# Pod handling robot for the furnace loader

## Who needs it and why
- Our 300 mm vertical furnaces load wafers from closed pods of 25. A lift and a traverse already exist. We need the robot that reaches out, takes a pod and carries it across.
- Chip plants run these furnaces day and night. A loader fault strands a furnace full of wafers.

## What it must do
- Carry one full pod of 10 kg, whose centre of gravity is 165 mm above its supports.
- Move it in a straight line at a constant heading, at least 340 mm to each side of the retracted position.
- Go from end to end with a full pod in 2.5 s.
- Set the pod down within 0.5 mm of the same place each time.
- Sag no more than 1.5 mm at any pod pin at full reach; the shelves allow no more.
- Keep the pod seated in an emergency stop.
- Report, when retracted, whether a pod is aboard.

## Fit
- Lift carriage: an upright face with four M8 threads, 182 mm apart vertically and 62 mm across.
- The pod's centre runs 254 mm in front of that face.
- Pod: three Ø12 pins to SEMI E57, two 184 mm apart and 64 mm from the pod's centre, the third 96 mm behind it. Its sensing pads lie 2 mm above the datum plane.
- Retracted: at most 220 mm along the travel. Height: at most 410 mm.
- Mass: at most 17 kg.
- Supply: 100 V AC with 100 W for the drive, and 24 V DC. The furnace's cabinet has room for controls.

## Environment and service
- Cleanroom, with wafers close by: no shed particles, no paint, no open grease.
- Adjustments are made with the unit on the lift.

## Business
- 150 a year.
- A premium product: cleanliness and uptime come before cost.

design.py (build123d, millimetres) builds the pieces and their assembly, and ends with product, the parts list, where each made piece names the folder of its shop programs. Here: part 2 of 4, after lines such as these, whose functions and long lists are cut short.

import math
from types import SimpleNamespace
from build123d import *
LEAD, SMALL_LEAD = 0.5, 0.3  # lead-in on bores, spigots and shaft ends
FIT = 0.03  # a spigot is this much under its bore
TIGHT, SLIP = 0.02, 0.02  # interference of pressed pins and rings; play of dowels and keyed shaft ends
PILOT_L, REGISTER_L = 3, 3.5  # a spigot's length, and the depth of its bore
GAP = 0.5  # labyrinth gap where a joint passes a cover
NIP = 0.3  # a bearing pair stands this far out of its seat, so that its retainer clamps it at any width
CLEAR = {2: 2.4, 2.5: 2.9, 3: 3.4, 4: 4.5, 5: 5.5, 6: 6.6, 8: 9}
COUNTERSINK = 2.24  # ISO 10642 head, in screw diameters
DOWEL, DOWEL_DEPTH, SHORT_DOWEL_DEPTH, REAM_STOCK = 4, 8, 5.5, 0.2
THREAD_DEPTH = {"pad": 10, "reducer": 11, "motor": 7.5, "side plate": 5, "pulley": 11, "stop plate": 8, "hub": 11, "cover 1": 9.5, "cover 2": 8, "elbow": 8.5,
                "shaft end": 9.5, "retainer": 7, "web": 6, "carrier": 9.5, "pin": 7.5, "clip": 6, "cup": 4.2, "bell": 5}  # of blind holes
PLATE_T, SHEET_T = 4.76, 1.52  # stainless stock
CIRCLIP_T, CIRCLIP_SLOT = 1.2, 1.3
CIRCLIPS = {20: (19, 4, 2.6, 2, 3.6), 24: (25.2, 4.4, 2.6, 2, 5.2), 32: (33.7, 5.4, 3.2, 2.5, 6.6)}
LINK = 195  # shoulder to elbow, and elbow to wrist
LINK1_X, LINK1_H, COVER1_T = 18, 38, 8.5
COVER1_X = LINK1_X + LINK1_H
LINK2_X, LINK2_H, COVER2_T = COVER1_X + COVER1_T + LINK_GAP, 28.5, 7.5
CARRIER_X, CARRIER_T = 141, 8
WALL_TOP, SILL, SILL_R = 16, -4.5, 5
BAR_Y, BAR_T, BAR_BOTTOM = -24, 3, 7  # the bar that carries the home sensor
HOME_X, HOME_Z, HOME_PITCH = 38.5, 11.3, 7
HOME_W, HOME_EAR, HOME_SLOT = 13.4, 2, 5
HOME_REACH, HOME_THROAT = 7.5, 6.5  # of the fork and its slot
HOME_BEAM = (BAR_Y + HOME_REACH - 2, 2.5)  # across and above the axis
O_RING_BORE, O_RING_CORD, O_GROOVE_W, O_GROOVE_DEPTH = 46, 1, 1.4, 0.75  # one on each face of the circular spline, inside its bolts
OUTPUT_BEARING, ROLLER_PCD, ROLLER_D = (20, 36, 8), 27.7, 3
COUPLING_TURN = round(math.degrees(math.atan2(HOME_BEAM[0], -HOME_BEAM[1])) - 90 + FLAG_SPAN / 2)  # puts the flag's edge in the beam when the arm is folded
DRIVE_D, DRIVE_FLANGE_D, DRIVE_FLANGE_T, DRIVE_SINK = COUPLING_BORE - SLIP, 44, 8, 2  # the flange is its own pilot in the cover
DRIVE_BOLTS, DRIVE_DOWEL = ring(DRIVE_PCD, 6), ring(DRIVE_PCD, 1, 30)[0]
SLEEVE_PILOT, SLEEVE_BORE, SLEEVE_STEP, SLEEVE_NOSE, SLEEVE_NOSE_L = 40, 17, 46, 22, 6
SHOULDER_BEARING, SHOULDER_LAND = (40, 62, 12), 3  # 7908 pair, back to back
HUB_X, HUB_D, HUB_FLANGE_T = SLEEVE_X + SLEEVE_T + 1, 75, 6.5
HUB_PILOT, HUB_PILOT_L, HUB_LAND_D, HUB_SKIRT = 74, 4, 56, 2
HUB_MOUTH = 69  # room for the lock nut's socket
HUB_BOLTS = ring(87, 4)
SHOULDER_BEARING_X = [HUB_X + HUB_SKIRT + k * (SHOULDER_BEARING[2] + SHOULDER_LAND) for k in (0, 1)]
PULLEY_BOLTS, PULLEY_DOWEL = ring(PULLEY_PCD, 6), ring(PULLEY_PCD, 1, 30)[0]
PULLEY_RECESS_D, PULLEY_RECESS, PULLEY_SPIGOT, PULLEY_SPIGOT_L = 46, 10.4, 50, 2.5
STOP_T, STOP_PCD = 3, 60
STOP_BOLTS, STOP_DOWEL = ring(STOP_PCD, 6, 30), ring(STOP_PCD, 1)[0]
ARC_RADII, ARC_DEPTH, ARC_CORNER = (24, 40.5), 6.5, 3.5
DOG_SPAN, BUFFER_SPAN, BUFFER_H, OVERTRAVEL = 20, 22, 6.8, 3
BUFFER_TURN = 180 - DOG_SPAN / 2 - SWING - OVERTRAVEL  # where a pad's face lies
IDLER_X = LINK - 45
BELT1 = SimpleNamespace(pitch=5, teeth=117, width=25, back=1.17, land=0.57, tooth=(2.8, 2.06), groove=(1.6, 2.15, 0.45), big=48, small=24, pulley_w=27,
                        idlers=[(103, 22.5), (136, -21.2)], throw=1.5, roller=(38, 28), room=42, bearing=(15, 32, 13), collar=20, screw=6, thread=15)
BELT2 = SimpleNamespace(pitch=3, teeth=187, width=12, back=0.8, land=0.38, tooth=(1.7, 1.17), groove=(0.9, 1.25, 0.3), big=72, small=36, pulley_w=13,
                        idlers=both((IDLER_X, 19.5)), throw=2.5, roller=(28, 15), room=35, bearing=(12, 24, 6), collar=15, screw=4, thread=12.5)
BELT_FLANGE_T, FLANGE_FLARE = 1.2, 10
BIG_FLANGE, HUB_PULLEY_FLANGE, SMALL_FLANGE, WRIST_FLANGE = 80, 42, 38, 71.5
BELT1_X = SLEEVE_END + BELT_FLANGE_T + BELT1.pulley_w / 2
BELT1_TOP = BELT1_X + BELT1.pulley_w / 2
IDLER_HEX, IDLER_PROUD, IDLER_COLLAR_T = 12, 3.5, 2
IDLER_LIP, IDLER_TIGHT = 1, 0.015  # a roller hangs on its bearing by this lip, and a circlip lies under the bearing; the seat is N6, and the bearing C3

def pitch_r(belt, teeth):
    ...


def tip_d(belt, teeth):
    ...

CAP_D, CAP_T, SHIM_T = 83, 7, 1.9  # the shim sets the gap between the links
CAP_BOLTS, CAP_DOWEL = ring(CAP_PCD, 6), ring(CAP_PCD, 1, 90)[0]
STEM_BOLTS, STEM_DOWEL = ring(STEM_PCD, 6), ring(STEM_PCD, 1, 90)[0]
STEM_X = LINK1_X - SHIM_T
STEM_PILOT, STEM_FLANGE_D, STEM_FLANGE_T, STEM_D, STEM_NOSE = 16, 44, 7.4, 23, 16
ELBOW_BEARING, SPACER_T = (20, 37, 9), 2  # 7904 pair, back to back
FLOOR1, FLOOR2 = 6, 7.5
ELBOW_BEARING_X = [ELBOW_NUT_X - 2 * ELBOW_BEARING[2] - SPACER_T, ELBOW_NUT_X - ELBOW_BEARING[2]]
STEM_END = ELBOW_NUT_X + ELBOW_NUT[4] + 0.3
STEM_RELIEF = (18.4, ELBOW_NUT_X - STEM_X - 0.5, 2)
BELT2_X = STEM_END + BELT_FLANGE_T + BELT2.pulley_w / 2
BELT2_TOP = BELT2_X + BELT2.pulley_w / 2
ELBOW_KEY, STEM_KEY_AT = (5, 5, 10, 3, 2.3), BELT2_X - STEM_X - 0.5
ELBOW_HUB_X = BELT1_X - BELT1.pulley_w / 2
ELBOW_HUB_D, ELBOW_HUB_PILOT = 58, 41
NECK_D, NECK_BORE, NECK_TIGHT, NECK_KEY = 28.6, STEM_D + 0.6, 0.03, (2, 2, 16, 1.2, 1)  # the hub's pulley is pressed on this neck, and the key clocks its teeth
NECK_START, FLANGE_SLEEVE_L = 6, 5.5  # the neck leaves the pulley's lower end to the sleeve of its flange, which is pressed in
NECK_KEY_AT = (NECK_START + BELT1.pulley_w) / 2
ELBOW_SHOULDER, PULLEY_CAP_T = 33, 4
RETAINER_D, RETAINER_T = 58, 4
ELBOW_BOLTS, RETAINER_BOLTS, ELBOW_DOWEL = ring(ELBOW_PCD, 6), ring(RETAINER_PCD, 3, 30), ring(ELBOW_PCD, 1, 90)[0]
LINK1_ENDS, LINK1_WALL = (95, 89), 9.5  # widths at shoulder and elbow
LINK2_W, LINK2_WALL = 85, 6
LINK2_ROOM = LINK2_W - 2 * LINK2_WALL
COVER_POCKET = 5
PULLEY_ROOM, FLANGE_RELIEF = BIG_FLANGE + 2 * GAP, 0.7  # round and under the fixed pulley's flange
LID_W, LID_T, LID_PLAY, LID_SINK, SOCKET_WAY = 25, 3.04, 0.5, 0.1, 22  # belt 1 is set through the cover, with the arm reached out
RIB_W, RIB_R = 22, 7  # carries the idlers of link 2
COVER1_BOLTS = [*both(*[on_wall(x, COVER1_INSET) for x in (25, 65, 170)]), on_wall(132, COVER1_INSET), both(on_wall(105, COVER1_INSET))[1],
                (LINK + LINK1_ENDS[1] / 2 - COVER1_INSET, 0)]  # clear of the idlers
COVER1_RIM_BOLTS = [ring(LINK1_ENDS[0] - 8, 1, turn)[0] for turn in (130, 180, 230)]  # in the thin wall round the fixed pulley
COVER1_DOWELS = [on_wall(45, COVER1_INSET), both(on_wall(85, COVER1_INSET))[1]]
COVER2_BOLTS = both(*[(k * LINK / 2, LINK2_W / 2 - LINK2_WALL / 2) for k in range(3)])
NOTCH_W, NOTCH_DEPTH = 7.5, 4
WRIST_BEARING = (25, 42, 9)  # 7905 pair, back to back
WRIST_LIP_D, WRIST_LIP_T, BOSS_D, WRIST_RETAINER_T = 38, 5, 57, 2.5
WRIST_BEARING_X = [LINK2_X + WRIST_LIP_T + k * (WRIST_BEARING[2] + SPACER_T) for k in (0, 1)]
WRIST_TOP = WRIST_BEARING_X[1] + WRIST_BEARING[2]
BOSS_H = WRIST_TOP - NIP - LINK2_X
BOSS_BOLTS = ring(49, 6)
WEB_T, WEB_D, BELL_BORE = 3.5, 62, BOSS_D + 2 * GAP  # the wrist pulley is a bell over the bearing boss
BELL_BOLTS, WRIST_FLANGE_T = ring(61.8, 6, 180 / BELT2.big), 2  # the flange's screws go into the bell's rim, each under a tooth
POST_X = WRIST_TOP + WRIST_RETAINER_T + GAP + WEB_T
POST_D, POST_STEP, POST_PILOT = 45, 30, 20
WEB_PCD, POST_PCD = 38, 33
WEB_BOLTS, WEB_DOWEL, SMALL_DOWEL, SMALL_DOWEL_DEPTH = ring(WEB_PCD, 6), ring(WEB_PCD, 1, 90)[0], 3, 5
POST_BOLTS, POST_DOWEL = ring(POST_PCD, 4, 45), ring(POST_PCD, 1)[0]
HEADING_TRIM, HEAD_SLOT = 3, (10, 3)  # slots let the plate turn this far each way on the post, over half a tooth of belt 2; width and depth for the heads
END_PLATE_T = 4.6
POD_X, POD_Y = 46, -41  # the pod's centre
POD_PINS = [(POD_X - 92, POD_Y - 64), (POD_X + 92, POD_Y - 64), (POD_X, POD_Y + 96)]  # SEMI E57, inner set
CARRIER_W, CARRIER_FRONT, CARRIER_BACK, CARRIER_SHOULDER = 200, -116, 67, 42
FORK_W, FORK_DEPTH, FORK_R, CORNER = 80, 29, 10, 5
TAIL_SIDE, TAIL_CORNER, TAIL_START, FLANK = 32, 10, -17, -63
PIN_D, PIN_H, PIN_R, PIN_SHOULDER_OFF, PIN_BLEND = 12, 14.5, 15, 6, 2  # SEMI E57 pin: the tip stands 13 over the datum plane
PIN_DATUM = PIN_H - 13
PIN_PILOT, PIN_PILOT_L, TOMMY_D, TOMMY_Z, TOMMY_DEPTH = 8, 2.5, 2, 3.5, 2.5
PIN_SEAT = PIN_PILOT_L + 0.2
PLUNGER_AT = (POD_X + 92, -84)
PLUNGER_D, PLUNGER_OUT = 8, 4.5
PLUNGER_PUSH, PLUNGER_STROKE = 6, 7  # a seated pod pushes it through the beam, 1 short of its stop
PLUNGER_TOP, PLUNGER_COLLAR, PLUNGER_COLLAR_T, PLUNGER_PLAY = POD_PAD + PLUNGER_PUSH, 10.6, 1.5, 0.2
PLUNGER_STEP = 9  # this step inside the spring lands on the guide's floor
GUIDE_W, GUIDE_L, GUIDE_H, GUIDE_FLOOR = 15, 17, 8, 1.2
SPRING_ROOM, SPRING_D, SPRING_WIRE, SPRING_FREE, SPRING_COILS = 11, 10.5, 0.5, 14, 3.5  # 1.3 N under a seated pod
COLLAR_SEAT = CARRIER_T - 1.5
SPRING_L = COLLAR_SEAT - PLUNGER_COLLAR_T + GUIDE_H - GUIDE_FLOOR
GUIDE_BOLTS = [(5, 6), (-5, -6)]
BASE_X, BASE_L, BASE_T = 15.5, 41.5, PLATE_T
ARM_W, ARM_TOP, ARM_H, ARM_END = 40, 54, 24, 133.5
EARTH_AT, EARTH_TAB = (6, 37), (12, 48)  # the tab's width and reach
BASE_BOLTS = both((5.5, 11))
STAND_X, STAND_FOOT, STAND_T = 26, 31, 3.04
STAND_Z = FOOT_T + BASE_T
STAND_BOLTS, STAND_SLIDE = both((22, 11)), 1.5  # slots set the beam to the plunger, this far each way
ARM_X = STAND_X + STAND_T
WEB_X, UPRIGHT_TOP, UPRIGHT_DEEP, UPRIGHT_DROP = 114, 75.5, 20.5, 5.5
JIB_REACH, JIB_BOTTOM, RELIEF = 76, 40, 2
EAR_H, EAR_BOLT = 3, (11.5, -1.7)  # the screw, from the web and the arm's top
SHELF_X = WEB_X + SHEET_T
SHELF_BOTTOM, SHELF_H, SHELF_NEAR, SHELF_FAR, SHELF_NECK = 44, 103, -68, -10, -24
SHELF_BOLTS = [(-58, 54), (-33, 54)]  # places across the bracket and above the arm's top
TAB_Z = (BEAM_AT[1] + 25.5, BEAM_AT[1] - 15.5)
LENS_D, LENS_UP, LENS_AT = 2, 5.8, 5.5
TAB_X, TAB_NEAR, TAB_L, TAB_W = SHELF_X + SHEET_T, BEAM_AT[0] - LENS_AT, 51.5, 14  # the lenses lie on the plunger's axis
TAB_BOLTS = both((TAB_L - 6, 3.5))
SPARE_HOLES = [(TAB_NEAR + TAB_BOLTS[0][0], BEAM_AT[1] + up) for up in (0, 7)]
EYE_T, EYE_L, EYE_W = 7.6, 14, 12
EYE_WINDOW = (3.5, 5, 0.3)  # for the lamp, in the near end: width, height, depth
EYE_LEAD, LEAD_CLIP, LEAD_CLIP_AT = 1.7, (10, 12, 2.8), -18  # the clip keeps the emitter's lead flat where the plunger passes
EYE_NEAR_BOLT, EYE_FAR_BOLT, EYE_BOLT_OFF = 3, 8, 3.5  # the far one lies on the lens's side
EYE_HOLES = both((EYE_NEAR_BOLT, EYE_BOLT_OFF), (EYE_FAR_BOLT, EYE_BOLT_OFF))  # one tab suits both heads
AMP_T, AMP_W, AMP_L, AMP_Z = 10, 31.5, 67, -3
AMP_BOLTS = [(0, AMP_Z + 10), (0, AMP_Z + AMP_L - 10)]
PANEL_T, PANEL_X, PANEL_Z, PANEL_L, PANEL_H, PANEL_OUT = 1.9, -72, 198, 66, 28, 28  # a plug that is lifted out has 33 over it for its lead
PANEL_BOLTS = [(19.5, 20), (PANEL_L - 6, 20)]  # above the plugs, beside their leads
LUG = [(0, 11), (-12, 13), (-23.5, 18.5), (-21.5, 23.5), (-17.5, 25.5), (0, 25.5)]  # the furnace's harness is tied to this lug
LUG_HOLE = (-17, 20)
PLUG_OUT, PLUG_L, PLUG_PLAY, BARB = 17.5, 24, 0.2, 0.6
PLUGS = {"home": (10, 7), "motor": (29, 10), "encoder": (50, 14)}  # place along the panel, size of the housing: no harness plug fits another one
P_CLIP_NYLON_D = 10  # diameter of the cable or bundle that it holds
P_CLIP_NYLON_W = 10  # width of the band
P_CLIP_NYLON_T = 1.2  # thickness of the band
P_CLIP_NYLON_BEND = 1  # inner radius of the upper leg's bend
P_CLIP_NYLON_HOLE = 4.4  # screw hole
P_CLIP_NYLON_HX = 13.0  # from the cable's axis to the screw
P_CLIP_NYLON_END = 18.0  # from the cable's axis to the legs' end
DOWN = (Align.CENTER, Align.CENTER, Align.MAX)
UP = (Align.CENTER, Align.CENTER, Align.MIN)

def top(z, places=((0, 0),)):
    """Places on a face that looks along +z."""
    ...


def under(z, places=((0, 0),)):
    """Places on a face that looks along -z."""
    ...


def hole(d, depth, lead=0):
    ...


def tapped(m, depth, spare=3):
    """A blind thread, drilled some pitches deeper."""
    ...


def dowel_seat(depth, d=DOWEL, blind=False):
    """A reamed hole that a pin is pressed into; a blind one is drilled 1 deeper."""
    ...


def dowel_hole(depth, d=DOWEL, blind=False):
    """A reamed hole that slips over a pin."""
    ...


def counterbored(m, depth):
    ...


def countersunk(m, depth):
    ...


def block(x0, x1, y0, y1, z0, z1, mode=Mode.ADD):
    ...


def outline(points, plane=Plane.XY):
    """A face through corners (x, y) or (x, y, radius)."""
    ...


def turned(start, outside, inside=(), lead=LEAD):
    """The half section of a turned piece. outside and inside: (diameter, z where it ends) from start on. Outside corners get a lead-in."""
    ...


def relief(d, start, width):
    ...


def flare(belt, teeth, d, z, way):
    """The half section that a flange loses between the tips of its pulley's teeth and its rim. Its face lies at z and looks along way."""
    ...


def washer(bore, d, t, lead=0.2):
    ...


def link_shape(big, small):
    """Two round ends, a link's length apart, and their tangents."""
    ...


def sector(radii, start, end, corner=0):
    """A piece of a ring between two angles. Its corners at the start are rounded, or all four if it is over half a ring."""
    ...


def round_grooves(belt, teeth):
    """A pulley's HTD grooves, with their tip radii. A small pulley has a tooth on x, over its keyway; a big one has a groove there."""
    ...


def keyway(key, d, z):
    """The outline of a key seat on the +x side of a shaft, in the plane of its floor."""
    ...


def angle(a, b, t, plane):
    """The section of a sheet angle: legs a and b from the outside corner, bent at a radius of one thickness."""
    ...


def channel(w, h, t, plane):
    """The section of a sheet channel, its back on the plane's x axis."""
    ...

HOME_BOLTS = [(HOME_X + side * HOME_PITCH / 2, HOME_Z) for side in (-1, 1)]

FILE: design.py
def make_shoulder_hub():
    land = SHOULDER_BEARING_X[1] - LINK1_X
    with BuildPart() as hub:
        revolve(turned(HUB_X - LINK1_X, [(HUB_D, -HUB_FLANGE_T), (LINK1_ENDS[0], 0), (HUB_PILOT - FIT, HUB_PILOT_L)],
                       [(SHOULDER_BEARING[1] - TIGHT, land - SHOULDER_LAND), (HUB_LAND_D, land), (SHOULDER_BEARING[1] - TIGHT, land + SHOULDER_BEARING[2] + LEAD),
                        (HUB_MOUTH, HUB_PILOT_L)]), Axis.Z)
        with top(0, HUB_BOLTS):
            hole(CLEAR[4], HUB_FLANGE_T)
    return hub.part


def make_shoulder_spacer():
    return washer(SHOULDER_BEARING[0] + 0.1, SLEEVE_STEP, SHOULDER_LAND)


def make_shoulder_pulley():
    width, length = BELT1.pulley_w, BELT1.pulley_w + PULLEY_SPIGOT_L
    with BuildPart() as pulley:
        revolve(turned(0, [(tip_d(BELT1, BELT1.big), width), (PULLEY_SPIGOT - FIT, length)], [(SLEEVE_NOSE, width - PULLEY_RECESS), (PULLEY_RECESS_D, length)], SMALL_LEAD), Axis.Z)
        extrude(round_grooves(BELT1, BELT1.big), width, dir=(0, 0, 1), mode=Mode.SUBTRACT)
        with under(0, PULLEY_BOLTS):
            hole(CLEAR[4], width - PULLEY_RECESS)
        with under(0, [PULLEY_DOWEL]):
            dowel_hole(width - PULLEY_RECESS)
        with top(width, STOP_BOLTS):
            tapped(4, THREAD_DEPTH["stop plate"])
        with top(width, [STOP_DOWEL]):
            dowel_seat(SHORT_DOWEL_DEPTH, blind=True)
    return pulley.part


def make_shoulder_pulley_flange():
    with BuildPart() as flange:
        add(washer(SLEEVE_NOSE + 0.2, BIG_FLANGE, BELT_FLANGE_T, 0))
        revolve(flare(BELT1, BELT1.big, BIG_FLANGE, BELT_FLANGE_T, 1), Axis.Z, mode=Mode.SUBTRACT)
        with top(BELT_FLANGE_T, [*PULLEY_BOLTS, PULLEY_DOWEL]):
            hole(CLEAR[4], BELT_FLANGE_T)
    return flange.part


STOP_RADII = (ARC_RADII[0] + GAP, ARC_RADII[1] - GAP)
DOG_RADII, DOG_H = (PULLEY_SPIGOT / 2 + GAP, BIG_FLANGE / 2), COVER1_X + ARC_DEPTH - GAP - BELT1_TOP


def make_stop_plate():
    with BuildPart() as plate:
        Cylinder(BIG_FLANGE / 2, STOP_T, align=UP)
        revolve(flare(BELT1, BELT1.big, BIG_FLANGE, 0, -1), Axis.Z, mode=Mode.SUBTRACT)
        extrude(Plane.XY.offset(STOP_T) * sector(DOG_RADII, 180 - DOG_SPAN / 2, 180 + DOG_SPAN / 2), DOG_H - STOP_T)
        with under(0):
            hole(PULLEY_SPIGOT, STOP_T, SMALL_LEAD)
        with top(STOP_T, STOP_BOLTS):
            countersunk(4, STOP_T)
        with under(0, [STOP_DOWEL]):
            dowel_hole(STOP_T)
    return plate.part


def make_stop_buffer():
    """A pad whose face lies on x; its back fills the end of the cover's arc."""
    with BuildPart() as pad:
        extrude(sector(STOP_RADII, -BUFFER_SPAN, 0, ARC_CORNER), BUFFER_H)
    return pad.part


# ================================================================ links
IDLER1_BOLTS, IDLER2_BOLTS = [[(x + belt.throw, y) for x, y in belt.idlers] for belt in (BELT1, BELT2)]
LID_ENDS = [Vector(p) for p in IDLER1_BOLTS]
LID_BOLTS = [tuple(LID_ENDS[0] + (LID_ENDS[1] - LID_ENDS[0]) * share)[:2] for share in (1 / 3, 2 / 3)]  # clear of link 2's round end


def at_link_end(places):
    return [(LINK + x, y) for x, y in places]


def link_1_room():
    """The link's shape less its wall, widened round the fixed pulley and the idlers."""
    with BuildSketch() as pocket:
        add(link_shape(*[w - 2 * LINK1_WALL for w in LINK1_ENDS]))
        Circle(PULLEY_ROOM / 2)
        with Locations(*IDLER1_BOLTS):
            Circle(BELT1.room / 2)
    return pocket.face()


def link_2_room(width=LINK2_ROOM):
    """The link's shape less its wall, widened round the idlers."""
    with BuildSketch() as pocket:
        add(link_shape(width, width))
        with Locations(*IDLER2_BOLTS):
            Circle(BELT2.room / 2)
    return pocket.face()


def lid_shape(width):
    with BuildSketch() as shape:
        SlotCenterPoint((LID_ENDS[0] + LID_ENDS[1]) / 2, LID_ENDS[1], width)
    return shape.face()


def make_link_1_body():
    with BuildPart() as body:
        extrude(link_shape(*LINK1_ENDS), LINK1_H)
        extrude(Plane.XY.offset(FLOOR1) * link_1_room(), LINK1_H, mode=Mode.SUBTRACT)
        with top(FLOOR1):
            hole(PULLEY_ROOM, FLANGE_RELIEF)
        with under(0):
            hole(HUB_PILOT, FLOOR1, LEAD)
        with under(0, [(LINK, 0)]):
            hole(STEM_FLANGE_D, FLOOR1, LEAD)
        with under(0, HUB_BOLTS):
            tapped(4, THREAD_DEPTH["hub"])
        with under(0, at_link_end(CAP_BOLTS)):
            hole(4, FLOOR1)
        with under(0, IDLER1_BOLTS):
            countersunk(BELT1.screw, FLOOR1)
        with under(0, at_link_end([CAP_DOWEL])):
            dowel_hole(FLOOR1)
        with top(LINK1_H, COVER1_BOLTS):
            tapped(4, THREAD_DEPTH["cover 1"])
        with top(LINK1_H, COVER1_RIM_BOLTS):
            tapped(3, THREAD_DEPTH["cover 1"])
        with top(LINK1_H, COVER1_DOWELS):
            dowel_seat(DOWEL_DEPTH, blind=True)
    return body.part


def coupled(places):
    """The drive shaft's pattern as it lies in link 1."""
    c, s = math.cos(math.radians(COUPLING_TURN)), math.sin(math.radians(COUPLING_TURN))
    return [(x * c - y * s, x * s + y * c) for x, y in places]


def stop_arc():
    return sector(ARC_RADII, BUFFER_TURN - BUFFER_SPAN, 360 - BUFFER_TURN + BUFFER_SPAN, ARC_CORNER)


def make_link_1_cover():
    with BuildPart() as cover:
        extrude(link_shape(*LINK1_ENDS), COVER1_T)
        chamfer(cover.edges().group_by(Axis.Z)[-1], LEAD)
        chamfer(cover.edges().group_by(Axis.Z)[0], 0.3)
        extrude(stop_arc(), ARC_DEPTH, mode=Mode.SUBTRACT)
        with under(0, [(LINK, 0)]):
            hole(ELBOW_HUB_D + 2 * GAP, COVER1_T, LEAD)
        with under(0):
            hole(DRIVE_FLANGE_D, DRIVE_SINK, SMALL_LEAD)
        with under(0, COVER1_DOWELS):
            dowel_hole(COVER1_T)
        with under(DRIVE_SINK, coupled([DRIVE_DOWEL])):
            dowel_hole(COVER1_T)
        with top(COVER1_T, COVER1_RIM_BOLTS):
            countersunk(3, COVER1_T)
        with top(COVER1_T, [*COVER1_BOLTS, *coupled(DRIVE_BOLTS)]):
            counterbored(4, COVER1_T)
        extrude(Plane.XY.offset(COVER1_T) * lid_shape(LID_W), -LID_T - LID_SINK, mode=Mode.SUBTRACT)
        with top(COVER1_T, IDLER1_BOLTS):
            hole(SOCKET_WAY, COVER1_T)
        with top(COVER1_T, LID_BOLTS):
            hole(3, COVER1_T)
    return cover.part


def make_idler_lid():
    with BuildPart() as lid:
        extrude(lid_shape(LID_W - LID_PLAY), LID_T)
        with top(LID_T, LID_BOLTS):
            countersunk(3, LID_T)
    return lid.part


IDLER_GAP = BELT1_X - BELT1.roller[1] / 2 - LINK1_X - FLOOR1  # under a roller


def idler_lift(belt):
    """From the seat of an idler to the middle of its belt."""
    return IDLER_GAP + belt.roller[1] / 2


RIB_H = BELT2_X - idler_lift(BELT2) - LINK2_X


def link_2_bays():
    """A bay on each side of the rib."""
    with BuildSketch(Plane.XY.offset(FLOOR2)) as bays:
        add(link_shape(LINK2_ROOM, LINK2_ROOM))
        with Locations((IDLER_X, 0)):
            Rectangle(RIB_W, LINK2_W, mode=Mode.SUBTRACT)
        fillet([v for v in bays.vertices() if abs(v.X - IDLER_X) < RIB_W], RIB_R)
    return bays.sketch


def make_link_2_body():
    with BuildPart() as body:
        extrude(link_shape(LINK2_W, LINK2_W), LINK2_H)
        extrude(Plane.XY.offset(RIB_H) * link_2_room(), LINK2_H, mode=Mode.SUBTRACT)
        extrude(link_2_bays(), RIB_H, dir=(0, 0, 1), mode=Mode.SUBTRACT)
        Cylinder(BOSS_D / 2, BOSS_H, align=UP)
        with top(BOSS_H):
            hole(WRIST_BEARING[1], BOSS_H - WRIST_LIP_T, LEAD)
        with under(0):
            hole(WRIST_LIP_D, WRIST_LIP_T, LEAD)
        with top(BOSS_H, BOSS_BOLTS):
            tapped(3, THREAD_DEPTH["retainer"])
        with under(0, [(LINK, 0)]):
            hole(ELBOW_HUB_PILOT, FLOOR2, LEAD)
        with top(FLOOR2, at_link_end(ELBOW_BOLTS)):
            counterbored(4, FLOOR2)
        with top(FLOOR2, at_link_end(RETAINER_BOLTS)):
            hole(3, FLOOR2)
        with under(0, at_link_end([ELBOW_DOWEL])):
            dowel_hole(FLOOR2)
        with under(0, IDLER2_BOLTS):
            countersunk(BELT2.screw, RIB_H)
        with top(LINK2_H, COVER2_BOLTS):
            tapped(3, THREAD_DEPTH["cover 2"])
    return body.part


def cover_notches():
    """The screws' recesses, which open to the edge."""
    with BuildSketch() as notches:
        with Locations(*[(x, y + math.copysign(LINK2_WALL / 2, y)) for x, y in COVER2_BOLTS]):
            SlotCenterToCenter(LINK2_WALL - 1, NOTCH_W, rotation=90)
    return notches.sketch


def make_link_2_cover():
    with BuildPart() as cover:
        extrude(link_shape(LINK2_W, LINK2_W), COVER2_T)
        chamfer(cover.edges().group_by(Axis.Z)[-1], LEAD)
        chamfer(cover.edges().group_by(Axis.Z)[0], 0.3)
        extrude(link_2_room(LINK2_ROOM - 4), COVER_POCKET, mode=Mode.SUBTRACT)
        with top(COVER2_T):
            hole(POST_D + 2 * GAP, COVER2_T, LEAD)
        extrude(Plane.XY.offset(COVER2_T) * cover_notches(), -NOTCH_DEPTH, mode=Mode.SUBTRACT)
        with top(COVER2_T, COVER2_BOLTS):
            hole(CLEAR[3], COVER2_T)
    return cover.part


# ================================================================ elbow
def make_elbow_cap():
    with BuildPart() as cap:
        revolve(turned(-CAP_T, [(CAP_D, 0)], [(0, -REGISTER_L), (STEM_PILOT, 0)]), Axis.Z)
        with under(-CAP_T, [*CAP_BOLTS, *STEM_BOLTS]):
            counterbored(4, CAP_T)
        with top(0, [CAP_DOWEL, STEM_DOWEL]):
            dowel_seat(CAP_T)
    return cap.part


def make_elbow_shim():
    with BuildPart() as shim:
        Cylinder(CAP_D / 2, SHIM_T, align=UP)
        Hole(STEM_FLANGE_D / 2 + 0.2)
        with top(SHIM_T, [*CAP_BOLTS, CAP_DOWEL]):
            hole(CLEAR[4], SHIM_T)
    return shim.part


STEM_L = BELT2_TOP - 0.3 - STEM_X


def make_elbow_shaft():
    with BuildPart() as shaft:
        revolve(turned(-PILOT_L, [(STEM_PILOT - FIT, 0), (STEM_FLANGE_D - FIT, STEM_FLANGE_T), (STEM_D, ELBOW_BEARING_X[0] - STEM_X), (ELBOW_BEARING[0], STEM_END - STEM_X),
                                  (STEM_NOSE - SLIP, STEM_L)], lead=SMALL_LEAD), Axis.Z)
        revolve(relief(*STEM_RELIEF), Axis.Z, mode=Mode.SUBTRACT)
        with under(0, STEM_BOLTS):
            hole(4, STEM_FLANGE_T)
        with under(0, [STEM_DOWEL]):
            dowel_hole(STEM_FLANGE_T)
        with top(STEM_L):
            tapped(5, THREAD_DEPTH["shaft end"])
        extrude(keyway(ELBOW_KEY, STEM_NOSE, STEM_KEY_AT), ELBOW_KEY[1], mode=Mode.SUBTRACT)
    return shaft.part


ELBOW_HUB_FACE = LINK2_X - ELBOW_HUB_X


def keyed_pulley(belt, bore, key):
    width = belt.pulley_w
    with BuildPart() as pulley:
        revolve(turned(0, [(tip_d(belt, belt.small), width)], [(bore, width)], SMALL_LEAD), Axis.Z)
        extrude(round_grooves(belt, belt.small), width, dir=(0, 0, 1), mode=Mode.SUBTRACT)
        block(0, bore / 2 + key[4], -key[0] / 2, key[0] / 2, 0, width, Mode.SUBTRACT)
    return pulley.part


def make_elbow_hub_pulley():
    return keyed_pulley(BELT1, NECK_D, NECK_KEY)


def make_hub_pulley_flange():
    with BuildPart() as flange:
        revolve(turned(-BELT_FLANGE_T, [(HUB_PULLEY_FLANGE, 0), (NECK_D + NECK_TIGHT, FLANGE_SLEEVE_L)], [(NECK_BORE, FLANGE_SLEEVE_L)], 0), Axis.Z)
        chamfer(flange.edges().group_by(Axis.Z)[-1], SMALL_LEAD)
        revolve(flare(BELT1, BELT1.small, HUB_PULLEY_FLANGE, 0, 1), Axis.Z, mode=Mode.SUBTRACT)
    return flange.part


def make_elbow_hub():
    seat, length = ELBOW_BEARING_X[0] - ELBOW_HUB_X, ELBOW_HUB_FACE + FLOOR2 - 0.2
    with BuildPart() as hub:
        revolve(turned(NECK_START, [(NECK_D + NECK_TIGHT, BELT1.pulley_w), (ELBOW_HUB_D, ELBOW_HUB_FACE), (ELBOW_HUB_PILOT - FIT, length)],
                       [(NECK_BORE, seat - GAP), (ELBOW_SHOULDER, seat), (ELBOW_BEARING[1], length)]), Axis.Z)
        revolve(flare(BELT1, BELT1.small, ELBOW_HUB_D, BELT1.pulley_w, -1), Axis.Z, mode=Mode.SUBTRACT)  # its underside is the pulley's upper flange
        extrude(keyway(NECK_KEY, NECK_D, NECK_KEY_AT), NECK_KEY[1], mode=Mode.SUBTRACT)
        with top(ELBOW_HUB_FACE, ELBOW_BOLTS):
            tapped(4, THREAD_DEPTH["elbow"])
        with top(ELBOW_HUB_FACE, [ELBOW_DOWEL]):
            dowel_seat(DOWEL_DEPTH, blind=True)
    return hub.part


def make_elbow_inner_spacer():
    return washer(ELBOW_BEARING[0] + 0.1, ELBOW_BEARING[0] + 5, SPACER_T)


def make_elbow_outer_spacer():
    return washer(ELBOW_SHOULDER - 1, ELBOW_BEARING[1] - 0.1, SPACER_T)


def make_elbow_retainer():
    with BuildPart() as retainer:
        add(washer(ELBOW_SHOULDER, RETAINER_D, RETAINER_T, 0.3))
        with top(RETAINER_T, RETAINER_BOLTS):
            countersunk(3, RETAINER_T)
    return retainer.part


def make_elbow_pulley():
    return keyed_pulley(BELT2, STEM_NOSE, ELBOW_KEY)


def make_elbow_pulley_flange():
    with BuildPart() as flange:
        add(washer(STEM_NOSE + 0.2, SMALL_FLANGE, BELT_FLANGE_T, 0))
        revolve(flare(BELT2, BELT2.small, SMALL_FLANGE, BELT_FLANGE_T, 1), Axis.Z, mode=Mode.SUBTRACT)
    return flange.part


def make_elbow_pulley_cap():
    with BuildPart() as cap:
        Cylinder(SMALL_FLANGE / 2, PULLEY_CAP_T, align=UP)
        chamfer(cap.edges().group_by(Axis.Z)[-1], LEAD)
        revolve(flare(BELT2, BELT2.small, SMALL_FLANGE, 0, -1), Axis.Z, mode=Mode.SUBTRACT)
        with top(PULLEY_CAP_T):
            countersunk(5, PULLEY_CAP_T)
    return cap.part


# ================================================================ wrist
POST_L = CARRIER_X - POST_X
POST_END = WRIST_BEARING_X[0] + 0.3 - POST_X


def make_wrist_post():
    with BuildPart() as post:
        revolve(turned(POST_END, [(WRIST_BEARING[0], WRIST_TOP - POST_X), (POST_STEP - FIT, 0), (POST_D, POST_L), (POST_PILOT - FIT, POST_L + PILOT_L)]), Axis.Z)
        with under(POST_END):
            tapped(5, THREAD_DEPTH["shaft end"])
        with under(0, WEB_BOLTS):
            tapped(3, THREAD_DEPTH["web"])
        with under(0, [WEB_DOWEL]):
            dowel_seat(SMALL_DOWEL_DEPTH, SMALL_DOWEL, blind=True)
        with top(POST_L, POST_BOLTS):
            tapped(5, THREAD_DEPTH["carrier"])
        with top(POST_L, [POST_DOWEL]):
            dowel_seat(DOWEL_DEPTH, blind=True)
    return post.part


WRIST_PULLEY_L = POST_X - BELT2_X + BELT2.pulley_w / 2


def make_wrist_pulley():
    web = WRIST_PULLEY_L - WEB_T
    with BuildPart() as pulley:
        revolve(turned(0, [(tip_d(BELT2, BELT2.big), BELT2.pulley_w), (WEB_D, WRIST_PULLEY_L)], [(BELL_BORE, web), (POST_STEP, WRIST_PULLEY_L)], 0.3), Axis.Z)
        extrude(round_grooves(BELT2, BELT2.big), BELT2.pulley_w, dir=(0, 0, 1), mode=Mode.SUBTRACT)
        with under(web, WEB_BOLTS):
            countersunk(3, WEB_T)
        with top(WRIST_PULLEY_L, [WEB_DOWEL]):
            dowel_hole(WEB_T, SMALL_DOWEL)
        with under(0, BELL_BOLTS):
            tapped(2, THREAD_DEPTH["bell"])
    return pulley.part


def make_wrist_pulley_flange():
    with BuildPart() as flange:
        add(washer(BELL_BORE, WRIST_FLANGE, WRIST_FLANGE_T, 0))
        revolve(flare(BELT2, BELT2.big, WRIST_FLANGE, WRIST_FLANGE_T, 1), Axis.Z, mode=Mode.SUBTRACT)
        with top(WRIST_FLANGE_T, BELL_BOLTS):
            hole(CLEAR[2], WRIST_FLANGE_T)
    return flange.part


def make_wrist_inner_spacer():
    return washer(WRIST_BEARING[0] + 0.1, POST_STEP, SPACER_T)


def make_wrist_outer_spacer():
    return washer(WRIST_LIP_D - 1, WRIST_BEARING[1] - 0.1, SPACER_T)


def make_wrist_retainer():
    with BuildPart() as retainer:
        add(washer(WRIST_LIP_D, BOSS_D, WRIST_RETAINER_T))
        with top(WRIST_RETAINER_T, BOSS_BOLTS):
            countersunk(3, WRIST_RETAINER_T)
    return retainer.part

def make_wrist_end_plate():
    with BuildPart() as plate:
        revolve(turned(0, [(POST_STEP, 0.8), (WRIST_LIP_D - 2 * GAP, END_PLATE_T)], lead=0.3), Axis.Z)
        with top(END_PLATE_T):
            countersunk(5, END_PLATE_T)
    return plate.part


# ================================================================ belts and idlers
def belt_path(belt):
    """The pitch line as wheels (centre, radius, heading on, heading off), clockwise; an idler's radius is negative."""
    idler = -(belt.roller[0] / 2 + belt.back)
    wheels = [((0, 0), pitch_r(belt, belt.big)), (belt.idlers[0], idler), ((LINK, 0), pitch_r(belt, belt.small)), (belt.idlers[1], idler)]
    runs = [math.atan2(q[1] - p[1], q[0] - p[0]) + math.asin((s - r) / math.dist(p, q)) for (p, r), (q, s) in zip(wheels, wheels[1:] + wheels[:1])]
    return [(c, r, on, on - math.copysign((math.copysign(1, r) * (on - off)) % math.tau, r)) for (c, r), on, off in zip(wheels, runs[-1:] + runs, runs)]


def belt_point(wheel, heading, out=0):
    (x, y), r = wheel[:2]
    return Vector(x - (r + out) * math.sin(heading), y + (r + out) * math.cos(heading))


def timing_belt(belt):
    path = belt_path(belt)
    arcs = [w[1] * (w[2] - w[3]) for w in path]
    runs = [(belt_point(b, b[2]) - belt_point(a, a[3])).length for a, b in zip(path, path[1:] + path[:1])]
    length, start = sum(arcs) + sum(runs), path[0][1] * ((path[0][2] - math.pi / 2) % math.tau)

    def at(s, out):
        """A place on the belt, measured along it from the back of the big pulley."""
        s = (s + start) % length
        for wheel, arc, run in zip(path, arcs, runs):
            if s <= arc:
                return belt_point(wheel, wheel[2] - s / wheel[1], out)
            if s <= arc + run:
                return belt_point(wheel, wheel[3], out) + Vector(math.cos(wheel[3]), math.sin(wheel[3])) * (s - arc)
            s -= arc + run

    root, high = belt.tooth
    teeth = [[at(k * length / belt.teeth + u, -belt.land - h) for u, h in ((-root / 2, 0), (0, high), (root / 2, 0))] for k in range(belt.teeth)]
    inside = [edge for a, b in zip(teeth, teeth[1:] + teeth[:1]) for edge in (Edge.make_three_point_arc(*a), Edge.make_line(a[2], b[0]))]
    with BuildPart() as loop:
        with BuildSketch():
            with BuildLine():
                for a, b in zip(path, path[1:] + path[:1]):
                    ThreePointArc(*[belt_point(a, heading, belt.back) for heading in (a[2], (a[2] + a[3]) / 2, a[3])])
                    Line(belt_point(a, a[3], belt.back), belt_point(b, b[2], belt.back))
            make_face()
            add(Face(Wire(inside)), mode=Mode.SUBTRACT)
        extrude(amount=belt.width / 2, both=True)
    return loop.part


def idler_seat(belt):
    """The height of an idler's bearing over its seat."""
    return idler_lift(belt) - belt.bearing[2] / 2


def idler_stud(belt):
    """An eccentric: its thread lies off the bearing's axis, and its hexagon stands out of the roller."""
    shoulder, end = idler_seat(belt) + belt.bearing[2], IDLER_GAP + belt.roller[1] + IDLER_PROUD
    with BuildPart() as stud:
        revolve(turned(NIP, [(belt.bearing[0], shoulder + IDLER_COLLAR_T)]), Axis.Z)
        with top(shoulder):
            Cylinder(belt.collar / 2, IDLER_COLLAR_T, align=UP)
        with BuildSketch(Plane.XY.offset(end)):
            RegularPolygon(IDLER_HEX / 2, 6, major_radius=False)
        extrude(amount=shoulder + IDLER_COLLAR_T - end)
        with under(NIP, [(belt.throw, 0)]):
            tapped(belt.screw, belt.thread)
    return stud.part


def idler_spacer(belt):
    return washer(belt.bearing[0] + 0.1, belt.collar, idler_seat(belt))


def roller_groove(belt):
    """The circlip's groove in a roller: diameter, start, width."""
    _, seat, wide = belt.bearing
    return CIRCLIPS[seat][0], -wide / 2 - CIRCLIP_T, CIRCLIP_SLOT


def idler_roller(belt):
    (d, w), (_, seat, wide), (groove, start, slot) = belt.roller, belt.bearing, roller_groove(belt)
    with BuildPart() as roller:
        revolve(turned(-w / 2, [(d, w / 2)], [(seat - IDLER_TIGHT, wide / 2), (seat - 2 * IDLER_LIP, w / 2)], SMALL_LEAD), Axis.Z)
        with top(start + slot):
            hole(groove, slot)
    return roller.part


def make_main_idler_stud():
    return idler_stud(BELT1)


def make_main_idler_spacer():
    return idler_spacer(BELT1)


def make_main_idler_roller():
    return idler_roller(BELT1)


def make_idler_stud():
    return idler_stud(BELT2)


def make_idler_spacer():
    return idler_spacer(BELT2)


def make_idler_roller():
    return idler_roller(BELT2)


# ================================================================ carrier
def carrier_outline():
    left, right, fork = POD_X - CARRIER_W / 2, POD_X + CARRIER_W / 2, FORK_W / 2
    front, tail = CARRIER_FRONT, POD_X + TAIL_SIDE
    return [(left + CORNER, front), (POD_X - fork - CORNER, front), (POD_X - fork, front + CORNER), (POD_X - fork, front + FORK_DEPTH, FORK_R),
            (POD_X + fork, front + FORK_DEPTH, FORK_R), (POD_X + fork, front + CORNER), (POD_X + fork + CORNER, front), (right - CORNER, front),
            (right, front + CORNER), (right, FLANK), (tail, TAIL_START, FORK_R), (tail, CARRIER_BACK - TAIL_CORNER), (tail - TAIL_CORNER, CARRIER_BACK),
            (0, CARRIER_BACK), (CARRIER_SHOULDER - CARRIER_BACK, CARRIER_SHOULDER, FORK_R),  # behind the post
            (left + TAIL_CORNER, CARRIER_SHOULDER), (left, CARRIER_SHOULDER - TAIL_CORNER), (left, front + CORNER)]


GUIDE_HOLES = [(PLUNGER_AT[0] + x, PLUNGER_AT[1] + y) for x, y in GUIDE_BOLTS]


def trim_slots(places, width):
    """Short slots along the post's bolt circle."""
    with BuildSketch() as slots:
        for x, y in places:
            with Locations((x, y)):
                SlotCenterToCenter(POST_PCD * math.radians(HEADING_TRIM), width, rotation=math.degrees(math.atan2(y, x)) + 90)
    return slots.sketch


def make_carrier_plate():
    with BuildPart() as plate:
        extrude(outline(carrier_outline()), CARRIER_T)
        chamfer(plate.edges().group_by(Axis.Z)[0] + plate.edges().group_by(Axis.Z)[-1], SMALL_LEAD)
        with under(0):
            hole(POST_PILOT, REGISTER_L, LEAD)
        extrude(trim_slots(POST_BOLTS, CLEAR[5]), CARRIER_T, mode=Mode.SUBTRACT)
        extrude(Plane.XY.offset(CARRIER_T) * trim_slots(POST_BOLTS, HEAD_SLOT[0]), -HEAD_SLOT[1], mode=Mode.SUBTRACT)
        extrude(trim_slots([POST_DOWEL], CLEAR[DOWEL]), CARRIER_T, mode=Mode.SUBTRACT)
        with under(0, POD_PINS):
            counterbored(3, CARRIER_T)
        with top(CARRIER_T, POD_PINS):
            hole(PIN_PILOT, PIN_SEAT, SMALL_LEAD)
        with under(0, [PLUNGER_AT]):
            hole(SPRING_ROOM, COLLAR_SEAT)
            hole(PLUNGER_D, CARRIER_T)
        with top(CARRIER_T, GUIDE_HOLES):
            countersunk(2.5, CARRIER_T)
    return plate.part


def make_pod_pin():
    with BuildPart() as pin:
        with BuildSketch(Plane.XZ) as dome:
            with Locations((0, PIN_H - PIN_R)):
                Circle(PIN_R)
            with Locations((-PIN_SHOULDER_OFF, PIN_DATUM)):
                Circle(PIN_R, mode=Mode.INTERSECT)
            Rectangle(PIN_D / 2, PIN_H + 1, align=Align.MIN, mode=Mode.INTERSECT)
            fillet([v for v in dome.vertices() if v.X > 0.1 and v.Y > 1], PIN_BLEND)
        revolve(axis=Axis.Z)
        Cylinder((PIN_PILOT - FIT) / 2, PIN_PILOT_L, align=DOWN)
        chamfer(pin.edges().group_by(Axis.Z)[0], 0.3)
        with under(-PIN_PILOT_L):
            tapped(3, THREAD_DEPTH["pin"])
        with Locations(Location((PIN_D / 2, 0, TOMMY_Z), (0, 90, 0))):  # for a hook spanner
            hole(TOMMY_D, TOMMY_DEPTH)
    return pin.part


def make_plunger():
    d = PLUNGER_D - PLUNGER_PLAY
    with BuildPart() as plunger:
        revolve(turned(-GUIDE_H - PLUNGER_OUT, [(d, GUIDE_FLOOR - GUIDE_H + PLUNGER_STROKE), (PLUNGER_STEP, COLLAR_SEAT - PLUNGER_COLLAR_T), (PLUNGER_COLLAR, COLLAR_SEAT),
                                                (d, CARRIER_T + PLUNGER_TOP)]), Axis.Z)
    return plunger.part


def make_plunger_guide():
    with BuildPart() as guide:
        Box(GUIDE_W, GUIDE_L, GUIDE_H, align=DOWN)
        chamfer(guide.edges().filter_by(Axis.Z), 1)
        with top(0):
            hole(SPRING_ROOM, GUIDE_H - GUIDE_FLOOR)
            hole(PLUNGER_D, GUIDE_H)
        with top(0, GUIDE_BOLTS):
            hole(2.5, GUIDE_H)
    return guide.part


def make_plunger_spring():
    with BuildPart() as spring:
        Cylinder(SPRING_D / 2, SPRING_L, align=UP)
        Hole(SPRING_D / 2 - SPRING_WIRE)
    return spring.part


# ================================================================ sensor bracket
BASE_STAND_BOLTS = [(STAND_X - BASE_X + x, y) for x, y in STAND_BOLTS]


def make_sensor_base():
    w, (tab, reach) = ARM_W / 2, EARTH_TAB
    with BuildPart() as base:
        extrude(outline([(0, -w), (BASE_L, -w), (BASE_L, w), (tab, w, 2), (tab, reach, 2), (0, reach, 2)]), BASE_T)
        with top(BASE_T, BASE_BOLTS):
            countersunk(4, BASE_T)
        with top(BASE_T, BASE_STAND_BOLTS):
            hole(4, BASE_T)
        with top(BASE_T, [EARTH_AT]):
            hole(5, BASE_T)
    return base.part


def make_sensor_stand():
    with BuildPart() as stand:
        extrude(angle(STAND_FOOT, ARM_TOP - STAND_Z, STAND_T, Plane.XZ), ARM_W / 2, both=True)
        with BuildSketch():
            with Locations(*STAND_BOLTS):
                SlotCenterToCenter(2 * STAND_SLIDE, CLEAR[4])
        extrude(amount=STAND_T, mode=Mode.SUBTRACT)
    return stand.part


ARM_L, ARM_TOP_L = ARM_END - ARM_X, SHELF_X - ARM_X
ARM_BOLT = (WEB_X - ARM_X + EAR_BOLT[0], EAR_BOLT[1])


def arm_wall():
    """A side wall below its bend, with the ear for the upright."""
    bend = -2 * SHEET_T
    return [(0, bend), (0, -ARM_H), (ARM_L - CORNER, -ARM_H), (ARM_L, CORNER - ARM_H), (ARM_L, EAR_H), (ARM_TOP_L + RELIEF, EAR_H),
            (ARM_TOP_L + RELIEF, bend - 1), (ARM_TOP_L, bend - 1), (ARM_TOP_L, bend)]


def make_sensor_arm():
    with BuildPart() as arm:
        extrude(channel(ARM_W, ARM_H, SHEET_T, Plane((0, 0, 0), x_dir=(0, -1, 0), z_dir=(1, 0, 0))), ARM_TOP_L)
        for y in (ARM_W / 2 - SHEET_T, -ARM_W / 2):
            extrude(outline(arm_wall(), Plane.XZ.offset(y)), SHEET_T)
        with Locations(Location((ARM_BOLT[0], -ARM_W / 2, ARM_BOLT[1]), (90, 0, 0))):
            hole(3, ARM_W)
    return arm.part


UPRIGHT_W, FLANGE_H = ARM_W + 2 * SHEET_T, JIB_BOTTOM - RELIEF


def upright_web():
    """The web between its bends, with the jib that reaches out to the shelf."""
    flat = UPRIGHT_W / 2 - 2 * SHEET_T
    return [(flat, 0), (flat, FLANGE_H), (flat - 1, FLANGE_H), (flat - 1, UPRIGHT_TOP), (CORNER - JIB_REACH, UPRIGHT_TOP), (-JIB_REACH, UPRIGHT_TOP - CORNER),
            (-JIB_REACH, JIB_BOTTOM + CORNER), (CORNER - JIB_REACH, JIB_BOTTOM), (1 - flat, JIB_BOTTOM), (1 - flat, FLANGE_H), (-flat, FLANGE_H), (-flat, 0)]


def upright_flange():
    """A flange beyond its bend; it laps down over the arm's ear."""
    bend = 2 * SHEET_T
    return [(bend, 0), (bend + 1, 0), (bend + 1, -UPRIGHT_DROP), (UPRIGHT_DEEP, -UPRIGHT_DROP), (UPRIGHT_DEEP, FLANGE_H), (bend, FLANGE_H)]


def make_sensor_upright():
    with BuildPart() as upright:
        extrude(channel(UPRIGHT_W, UPRIGHT_DEEP, SHEET_T, Plane((0, 0, 0), x_dir=(0, -1, 0), z_dir=(0, 0, 1))), FLANGE_H)
        extrude(outline(upright_web(), Plane.YZ), SHEET_T)
        for y in (-UPRIGHT_W / 2, ARM_W / 2):
            extrude(outline(upright_flange(), Plane.XZ.offset(y)), SHEET_T)
        with Locations(Location((EAR_BOLT[0], -UPRIGHT_W / 2, EAR_BOLT[1]), (90, 0, 0))):
            hole(CLEAR[3], UPRIGHT_W)
        with Locations(*[Location((SHEET_T, y, z), (0, 90, 0)) for y, z in SHELF_BOLTS + AMP_BOLTS]):
            hole(3, SHEET_T)
    return upright.part


SHELF_TAB_BOLTS = [(TAB_NEAR + x, z + y) for z in TAB_Z for x, y in TAB_BOLTS]


def make_sensor_shelf():
    low, high = SHELF_BOTTOM, SHELF_BOTTOM + SHELF_H
    with BuildPart() as shelf:
        extrude(outline([(SHELF_NEAR, low), (SHELF_NECK, low), (SHELF_NECK, UPRIGHT_TOP + 1), (SHELF_FAR - CORNER, UPRIGHT_TOP + 1), (SHELF_FAR, UPRIGHT_TOP + 1 + CORNER),
                         (SHELF_FAR, high - CORNER), (SHELF_FAR - CORNER, high), (SHELF_NEAR + CORNER, high), (SHELF_NEAR, high - CORNER)]), SHEET_T)
        with top(SHEET_T, SHELF_BOLTS):
            hole(CLEAR[3], SHEET_T)
        with top(SHEET_T, SHELF_TAB_BOLTS + SPARE_HOLES):
            hole(3, SHEET_T)
    return shelf.part


def make_sensor_tab():
    with BuildPart() as tab:
        Box(TAB_L, TAB_W, SHEET_T, align=(Align.MIN, Align.CENTER, Align.MIN))
        chamfer(tab.edges().filter_by(Axis.Z), 1)
        with top(SHEET_T, TAB_BOLTS):
            hole(CLEAR[3], SHEET_T)
        with top(SHEET_T, EYE_HOLES):
            hole(2, SHEET_T)
    return tab.part


def make_plug_panel():
    with BuildPart() as panel:
        extrude(angle(PANEL_OUT, PANEL_H, PANEL_T, Plane((0, 0, -PANEL_T), x_dir=(0, 1, 0), z_dir=(1, 0, 0))), PANEL_L)
        extrude(outline(LUG, Plane.XZ), -PANEL_T)
        with Locations(*[Location((x, 0, z), (90, 0, 0)) for x, z in PANEL_BOLTS]):
            hole(CLEAR[4], PANEL_T)
        with Locations(Location((LUG_HOLE[0], 0, LUG_HOLE[1]), (90, 0, 0))):
            hole(3, PANEL_T)
        for x, size in PLUGS.values():
            with top(0, [(x, PLUG_OUT)]):
                Box(size + 3 + PLUG_PLAY, size + PLUG_PLAY, PANEL_T, align=DOWN, mode=Mode.SUBTRACT)
    return panel.part


# ================================================================ bought parts
def bearing_ring(size, outer):
    """One ring of a shielded ball bearing: the outer one carries the shields, the inner one the row of balls."""
    bore, d, width = size
    wall, mid = (d - bore) / 6, (bore + d) / 4
    ball = min(1.7 * wall, 0.55 * width)
    with BuildPart() as part:
        with BuildSketch(Plane.XZ) as half:
            with Locations(((d - wall) / 2 if outer else (bore + wall) / 2, width / 2)):
                Rectangle(wall, width)
            chamfer(half.vertices().group_by(Axis.X)[-1 if outer else 0], min(0.5, 0.25 * wall))
            with Locations((mid, width / 2)):
                Circle(ball / 2 + 0.04 * outer, mode=Mode.SUBTRACT if outer else Mode.ADD)
            if outer:
                with Locations((mid + 0.1, 0.5), (mid + 0.1, width - 0.5)):
                    Rectangle(wall, 0.4)
        revolve(axis=Axis.Z)
    return part.part


def crossed_roller_ring(outer):
    """One ring of the output bearing: the outer one has the rollers' track."""
    bore, d, width = OUTPUT_BEARING
    pitch, half, mid = ROLLER_PCD / 2, ROLLER_D / math.sqrt(2), width / 2
    seat, land, track = (d / 2, pitch + 0.25, pitch + 0.25) if outer else (bore / 2, pitch - 0.25, pitch)
    row = [(track, mid - half), (track + half, mid), (track, mid + half)]
    with BuildPart() as part:
        revolve(outline([(seat, 0), (land, 0), *(row if outer else [(land, mid - half), *row, (land, mid + half)]), (land, width), (seat, width)], Plane.XZ), Axis.Z)
        chamfer(part.edges().filter_by(GeomType.CIRCLE).group_by(SortBy.RADIUS)[-1 if outer else 0], 0.4)
    return part.part


def circlip(size):
    """A circlip as it sits in its groove. It thins toward its lugs, which lie at -y."""
    groove, lug, width, eye, gap = CIRCLIPS[size]
    r, way, across = groove / 2, (1 if groove < size else -1), gap / 2 + eye  # way: outward from a shaft, inward from a bore
    edges = [((0, 0), r), ((0, 0.2 * way * width), r + 0.8 * way * width)][::-way]
    reach, spread = r + way * (lug - eye), math.degrees(math.asin((across + eye) / (r + way * lug / 2)))
    with BuildPart() as clip:
        with BuildSketch():
            for (centre, radius), mode in zip(edges, (Mode.ADD, Mode.SUBTRACT)):
                with Locations(centre):
                    Circle(radius, mode=mode)
            add(sector(sorted((r, r + way * lug)), -90 - spread, -90 + spread))
            Rectangle(gap, groove, align=(Align.CENTER, Align.MAX), mode=Mode.SUBTRACT)
            with Locations(*[(side * across, -math.sqrt(reach**2 - across**2)) for side in (1, -1)]):
                Circle(eye / 2, mode=Mode.SUBTRACT)
        extrude(amount=CIRCLIP_T)
    return clip.part


def lock_nut(size):
    thread, _, d, face, width = size
    with BuildPart() as nut:
        revolve(outline([(thread / 2, 0), (face / 2, 0), (d / 2, (d - face) / 3.5), (d / 2, width), (thread / 2, width)], Plane.XZ), Axis.Z)
        with PolarLocations(d / 2, 4):
            Box(d / 11, d / 9, 2 * width, mode=Mode.SUBTRACT)
    return nut.part


def cap_screw(m, length):
    head, socket = {2: (3.8, 1.5), 3: (5.5, 2.5), 4: (7, 3), 5: (8.5, 4)}[m]
    with BuildPart() as screw:
        revolve(turned(-length, [(m, 0), (head, m)], lead=0.1 * m), Axis.Z)
        with BuildSketch(Plane.XY.offset(m)):
            RegularPolygon(socket / 2, 6, major_radius=False)
        extrude(amount=-0.55 * m, mode=Mode.SUBTRACT)
    return screw.part


def flat_screw(m, length):
    head = COUNTERSINK * m / 2
    with BuildPart() as screw:
        revolve(outline([(0, 0), (0, -length), (0.4 * m, -length), (m / 2, 0.1 * m - length), (m / 2, m / 2 - head), (head, 0)], Plane.XZ), Axis.Z)
        with BuildSketch():
            RegularPolygon({2.5: 1.5, 3: 2, 4: 2.5, 5: 3, 6: 4}[m] / 2, 6, major_radius=False)
        extrude(amount=-0.44 * m, mode=Mode.SUBTRACT)
    return screw.part


def pan_screw(m, length):
    head, high = {2: (4, 1.6), 2.5: (5, 2.1), 3: (5.6, 2.4), 4: (8, 3.1)}[m]
    with BuildPart() as screw:
        revolve(outline([(0, -length), (0.4 * m, -length), (m / 2, 0.1 * m - length), (m / 2, 0), (head / 2, 0), (head / 2, high, 0.55 * high), (0, high)], Plane.XZ), Axis.Z)
        with top(high):
            Box(m, 0.22 * m, 0.6 * high, align=DOWN, mode=Mode.SUBTRACT)
            Box(0.22 * m, m, 0.6 * high, align=DOWN, mode=Mode.SUBTRACT)
    return screw.part


def button_screw(m, length):
    head, high, socket = 1.9 * m, 0.55 * m, {3: 2, 5: 3}[m]
    with BuildPart() as screw:
        with BuildSketch(Plane.XZ):
            with BuildLine():
                Polyline((0.39 * m, high), (0, high), (0, -length), (0.4 * m, -length), (m / 2, 0.1 * m - length), (m / 2, 0), (head / 2, 0), (head / 2, 0.15 * high))
                ThreePointArc((head / 2, 0.15 * high), (0.72 * m, 0.66 * high), (0.39 * m, high))
            make_face()
        revolve(axis=Axis.Z)
        with BuildSketch(Plane.XY.offset(high)):
            RegularPolygon(socket / 2, 6, major_radius=False)
        extrude(amount=-0.35 * m, mode=Mode.SUBTRACT)
    return screw.part


def make_o_ring():
    with BuildPart() as seal:
        Torus((O_RING_BORE + O_RING_CORD) / 2, O_RING_CORD / 2)
    return seal.part


def set_screw(m, length):
    with BuildPart() as screw:
        revolve(turned(-length, [(m, 0)], lead=0.1 * m), Axis.Z)
        with BuildSketch():
            RegularPolygon(m / 4, 6, major_radius=False)
        extrude(amount=-m / 2, mode=Mode.SUBTRACT)
    return screw.part


def make_hexagon_screw():
    with BuildPart() as screw:
        revolve(turned(-8, [(4, 0)], lead=0.4), Axis.Z)
        with BuildSketch():
            RegularPolygon(3.5, 6, major_radius=False)
        extrude(amount=2.8)
    return screw.part


def dowel(d, length):
    with BuildPart() as pin:
        revolve(turned(0, [(d, length)], lead=0.1 * d), Axis.Z)
    return pin.part


def parallel_key(key):
    with BuildPart() as part:
        with BuildSketch():
            SlotOverall(key[2], key[0])
        extrude(amount=key[1])
    return part.part


def make_home_sensor():
    """A slotted photo sensor; its ear lies on y = 0 and its fork reaches along +y."""
    low, high = SILL + 3 - HOME_Z, BAR_BOTTOM - 0.5 - HOME_Z
    with BuildPart() as sensor:
        extrude(outline([(-HOME_W / 2, low), (HOME_W / 2, low), (HOME_W / 2, 3, 2), (-HOME_W / 2, 3, 2)], Plane.XZ), HOME_EAR)
        block(-HOME_W / 2, HOME_W / 2, -5, HOME_REACH, low, high)
        block(-HOME_SLOT / 2, HOME_SLOT / 2, HOME_REACH - HOME_THROAT, HOME_REACH, low, high, Mode.SUBTRACT)
        with Locations((0, HOME_BEAM[0] - BAR_Y, HOME_BEAM[1] - HOME_Z)):  # the beam's two windows
            Box(HOME_SLOT + 1, 1.8, 0.8, mode=Mode.SUBTRACT)
        with Locations(*[Location((x - HOME_X, -HOME_EAR, 0), (90, 0, 0)) for x, _ in HOME_BOLTS]):
            hole(3.2, HOME_EAR)
    return sensor.part


def eye_bolts(way):
    return [(EYE_NEAR_BOLT, -way * EYE_BOLT_OFF), (EYE_FAR_BOLT, way * EYE_BOLT_OFF)]


def beam_head(way):
    """A through-beam head on its tab; the lens looks along y."""
    with BuildPart() as head:
        Box(EYE_L, EYE_W, EYE_T, align=(Align.MIN, Align.CENTER, Align.MIN))
        fillet(head.edges().group_by(Axis.Z)[-1], 0.8)
        with Locations(Location((LENS_AT, way * EYE_W / 2, LENS_UP), (-90 * way, 0, 0))):
            Cylinder(LENS_D / 2, 0.4, align=UP)
        with Locations((0, way * (EYE_W / 2 - EYE_WINDOW[0] + 0.75), EYE_T / 2)):
            Box(2 * EYE_WINDOW[2], *EYE_WINDOW[:2], mode=Mode.SUBTRACT)
        with top(EYE_T, eye_bolts(way)):
            hole(2.2, EYE_T)
    return head.part


def make_amplifier():
    with BuildPart() as amplifier:
        block(0, AMP_T, -AMP_W / 2, AMP_W / 2, AMP_Z, AMP_Z + AMP_L)
        fillet(amplifier.edges().filter_by(Axis.X), 2)
        with Locations(*[Location((AMP_T, y, z), (0, 90, 0)) for y, z in AMP_BOLTS]):
            hole(3.2, AMP_T)
        with Locations(*[Location((AMP_T, y, AMP_Z + AMP_L / 2), (0, 90, 0)) for y in (-8, 0, 8)]):  # two lamps and the trimmer
            hole(4, 0.6)
    return amplifier.part


def panel_plug(size):
    """A keyed nylon housing that latches into the panel from above and mates below it."""
    with BuildPart() as plug:
        block(-size / 2, size / 2, -size / 2, size / 2, 6 - PLUG_L, 6)
        block(-size / 2 - 3, size / 2 + 3, -size / 2 - 1, size / 2 + 1, 0, 1.5)
        for side in (1, -1):
            latch = [(0, -13), (1.5, -13), (1.5, -6), (1.5 + BARB, -PANEL_T - 0.5), (1.5 + BARB, -PANEL_T - 0.05), (1.5, -PANEL_T - 0.05), (1.5, -0.5), (0.8, -0.5), (0.8, -11.5), (0, -11.5)]
            extrude(outline([(side * (size / 2 + x), z) for x, z in latch], Plane.XZ), 2, both=True)
        with under(6 - PLUG_L):
            Box(size - 2, size - 2, 9, align=DOWN, mode=Mode.SUBTRACT)
        block(-0.6, 0.6, size / 2 - 2, size / 2, 6 - PLUG_L, 0)
    return plug.part


def make_sensor_plug():
    """A three-pole housing; the wires enter at x = 0."""
    with BuildPart() as plug:
        block(-22, 0, -3.5, 3.5, -8, 8)
        block(-22, -13, -2.5, 2.5, -7, 7, Mode.SUBTRACT)
        block(-3, 1.5, -2, 2, 6, 9.5)
    return plug.part


def make_p_clip_nylon_band():
    r, b = P_CLIP_NYLON_D / 2 + P_CLIP_NYLON_T / 2, P_CLIP_NYLON_BEND + P_CLIP_NYLON_T / 2  # to the middle of the band: the loop, the upper leg's bend
    zl, zu = r + P_CLIP_NYLON_T / 2, 1.5 * P_CLIP_NYLON_T + 0.2
    fall = math.asin((zl - zu - b) / (r + b))
    xb = (r + b) * math.cos(fall)
    deg = math.degrees(fall)
    with BuildPart() as band:
        with BuildLine(Plane.XZ) as path:
            Line((P_CLIP_NYLON_END, P_CLIP_NYLON_T / 2), (0, P_CLIP_NYLON_T / 2))
            CenterArc((0, zl), r, -90, -270 - deg)
            CenterArc((xb, zu + b), b, 180 - deg, 90 + deg)
            Line((xb, zu), (P_CLIP_NYLON_END, zu))
        with BuildSketch(Plane(origin=(P_CLIP_NYLON_END, 0, P_CLIP_NYLON_T / 2), x_dir=(0, 1, 0), z_dir=(-1, 0, 0))):
            Rectangle(P_CLIP_NYLON_W, P_CLIP_NYLON_T)
        sweep(path=path.line)
        with Locations((P_CLIP_NYLON_HX, 0)):
            Cylinder(P_CLIP_NYLON_HOLE / 2, 10, mode=Mode.SUBTRACT)
        fillet(band.edges().filter_by(Axis.Z).group_by(Axis.X)[-1], 0.4 * P_CLIP_NYLON_W)  # the legs' rounded ends
    return band.part


def make_emitter_lead_clip():
    with BuildPart() as clip:
        Box(*LEAD_CLIP, align=UP)
        chamfer(clip.edges().filter_by(Axis.Y).group_by(Axis.Z)[-1], 1.5)
        block(-EYE_LEAD / 2, EYE_LEAD / 2, -LEAD_CLIP[1], LEAD_CLIP[1], 0.5, 0.5 + EYE_LEAD, Mode.SUBTRACT)
    return clip.part
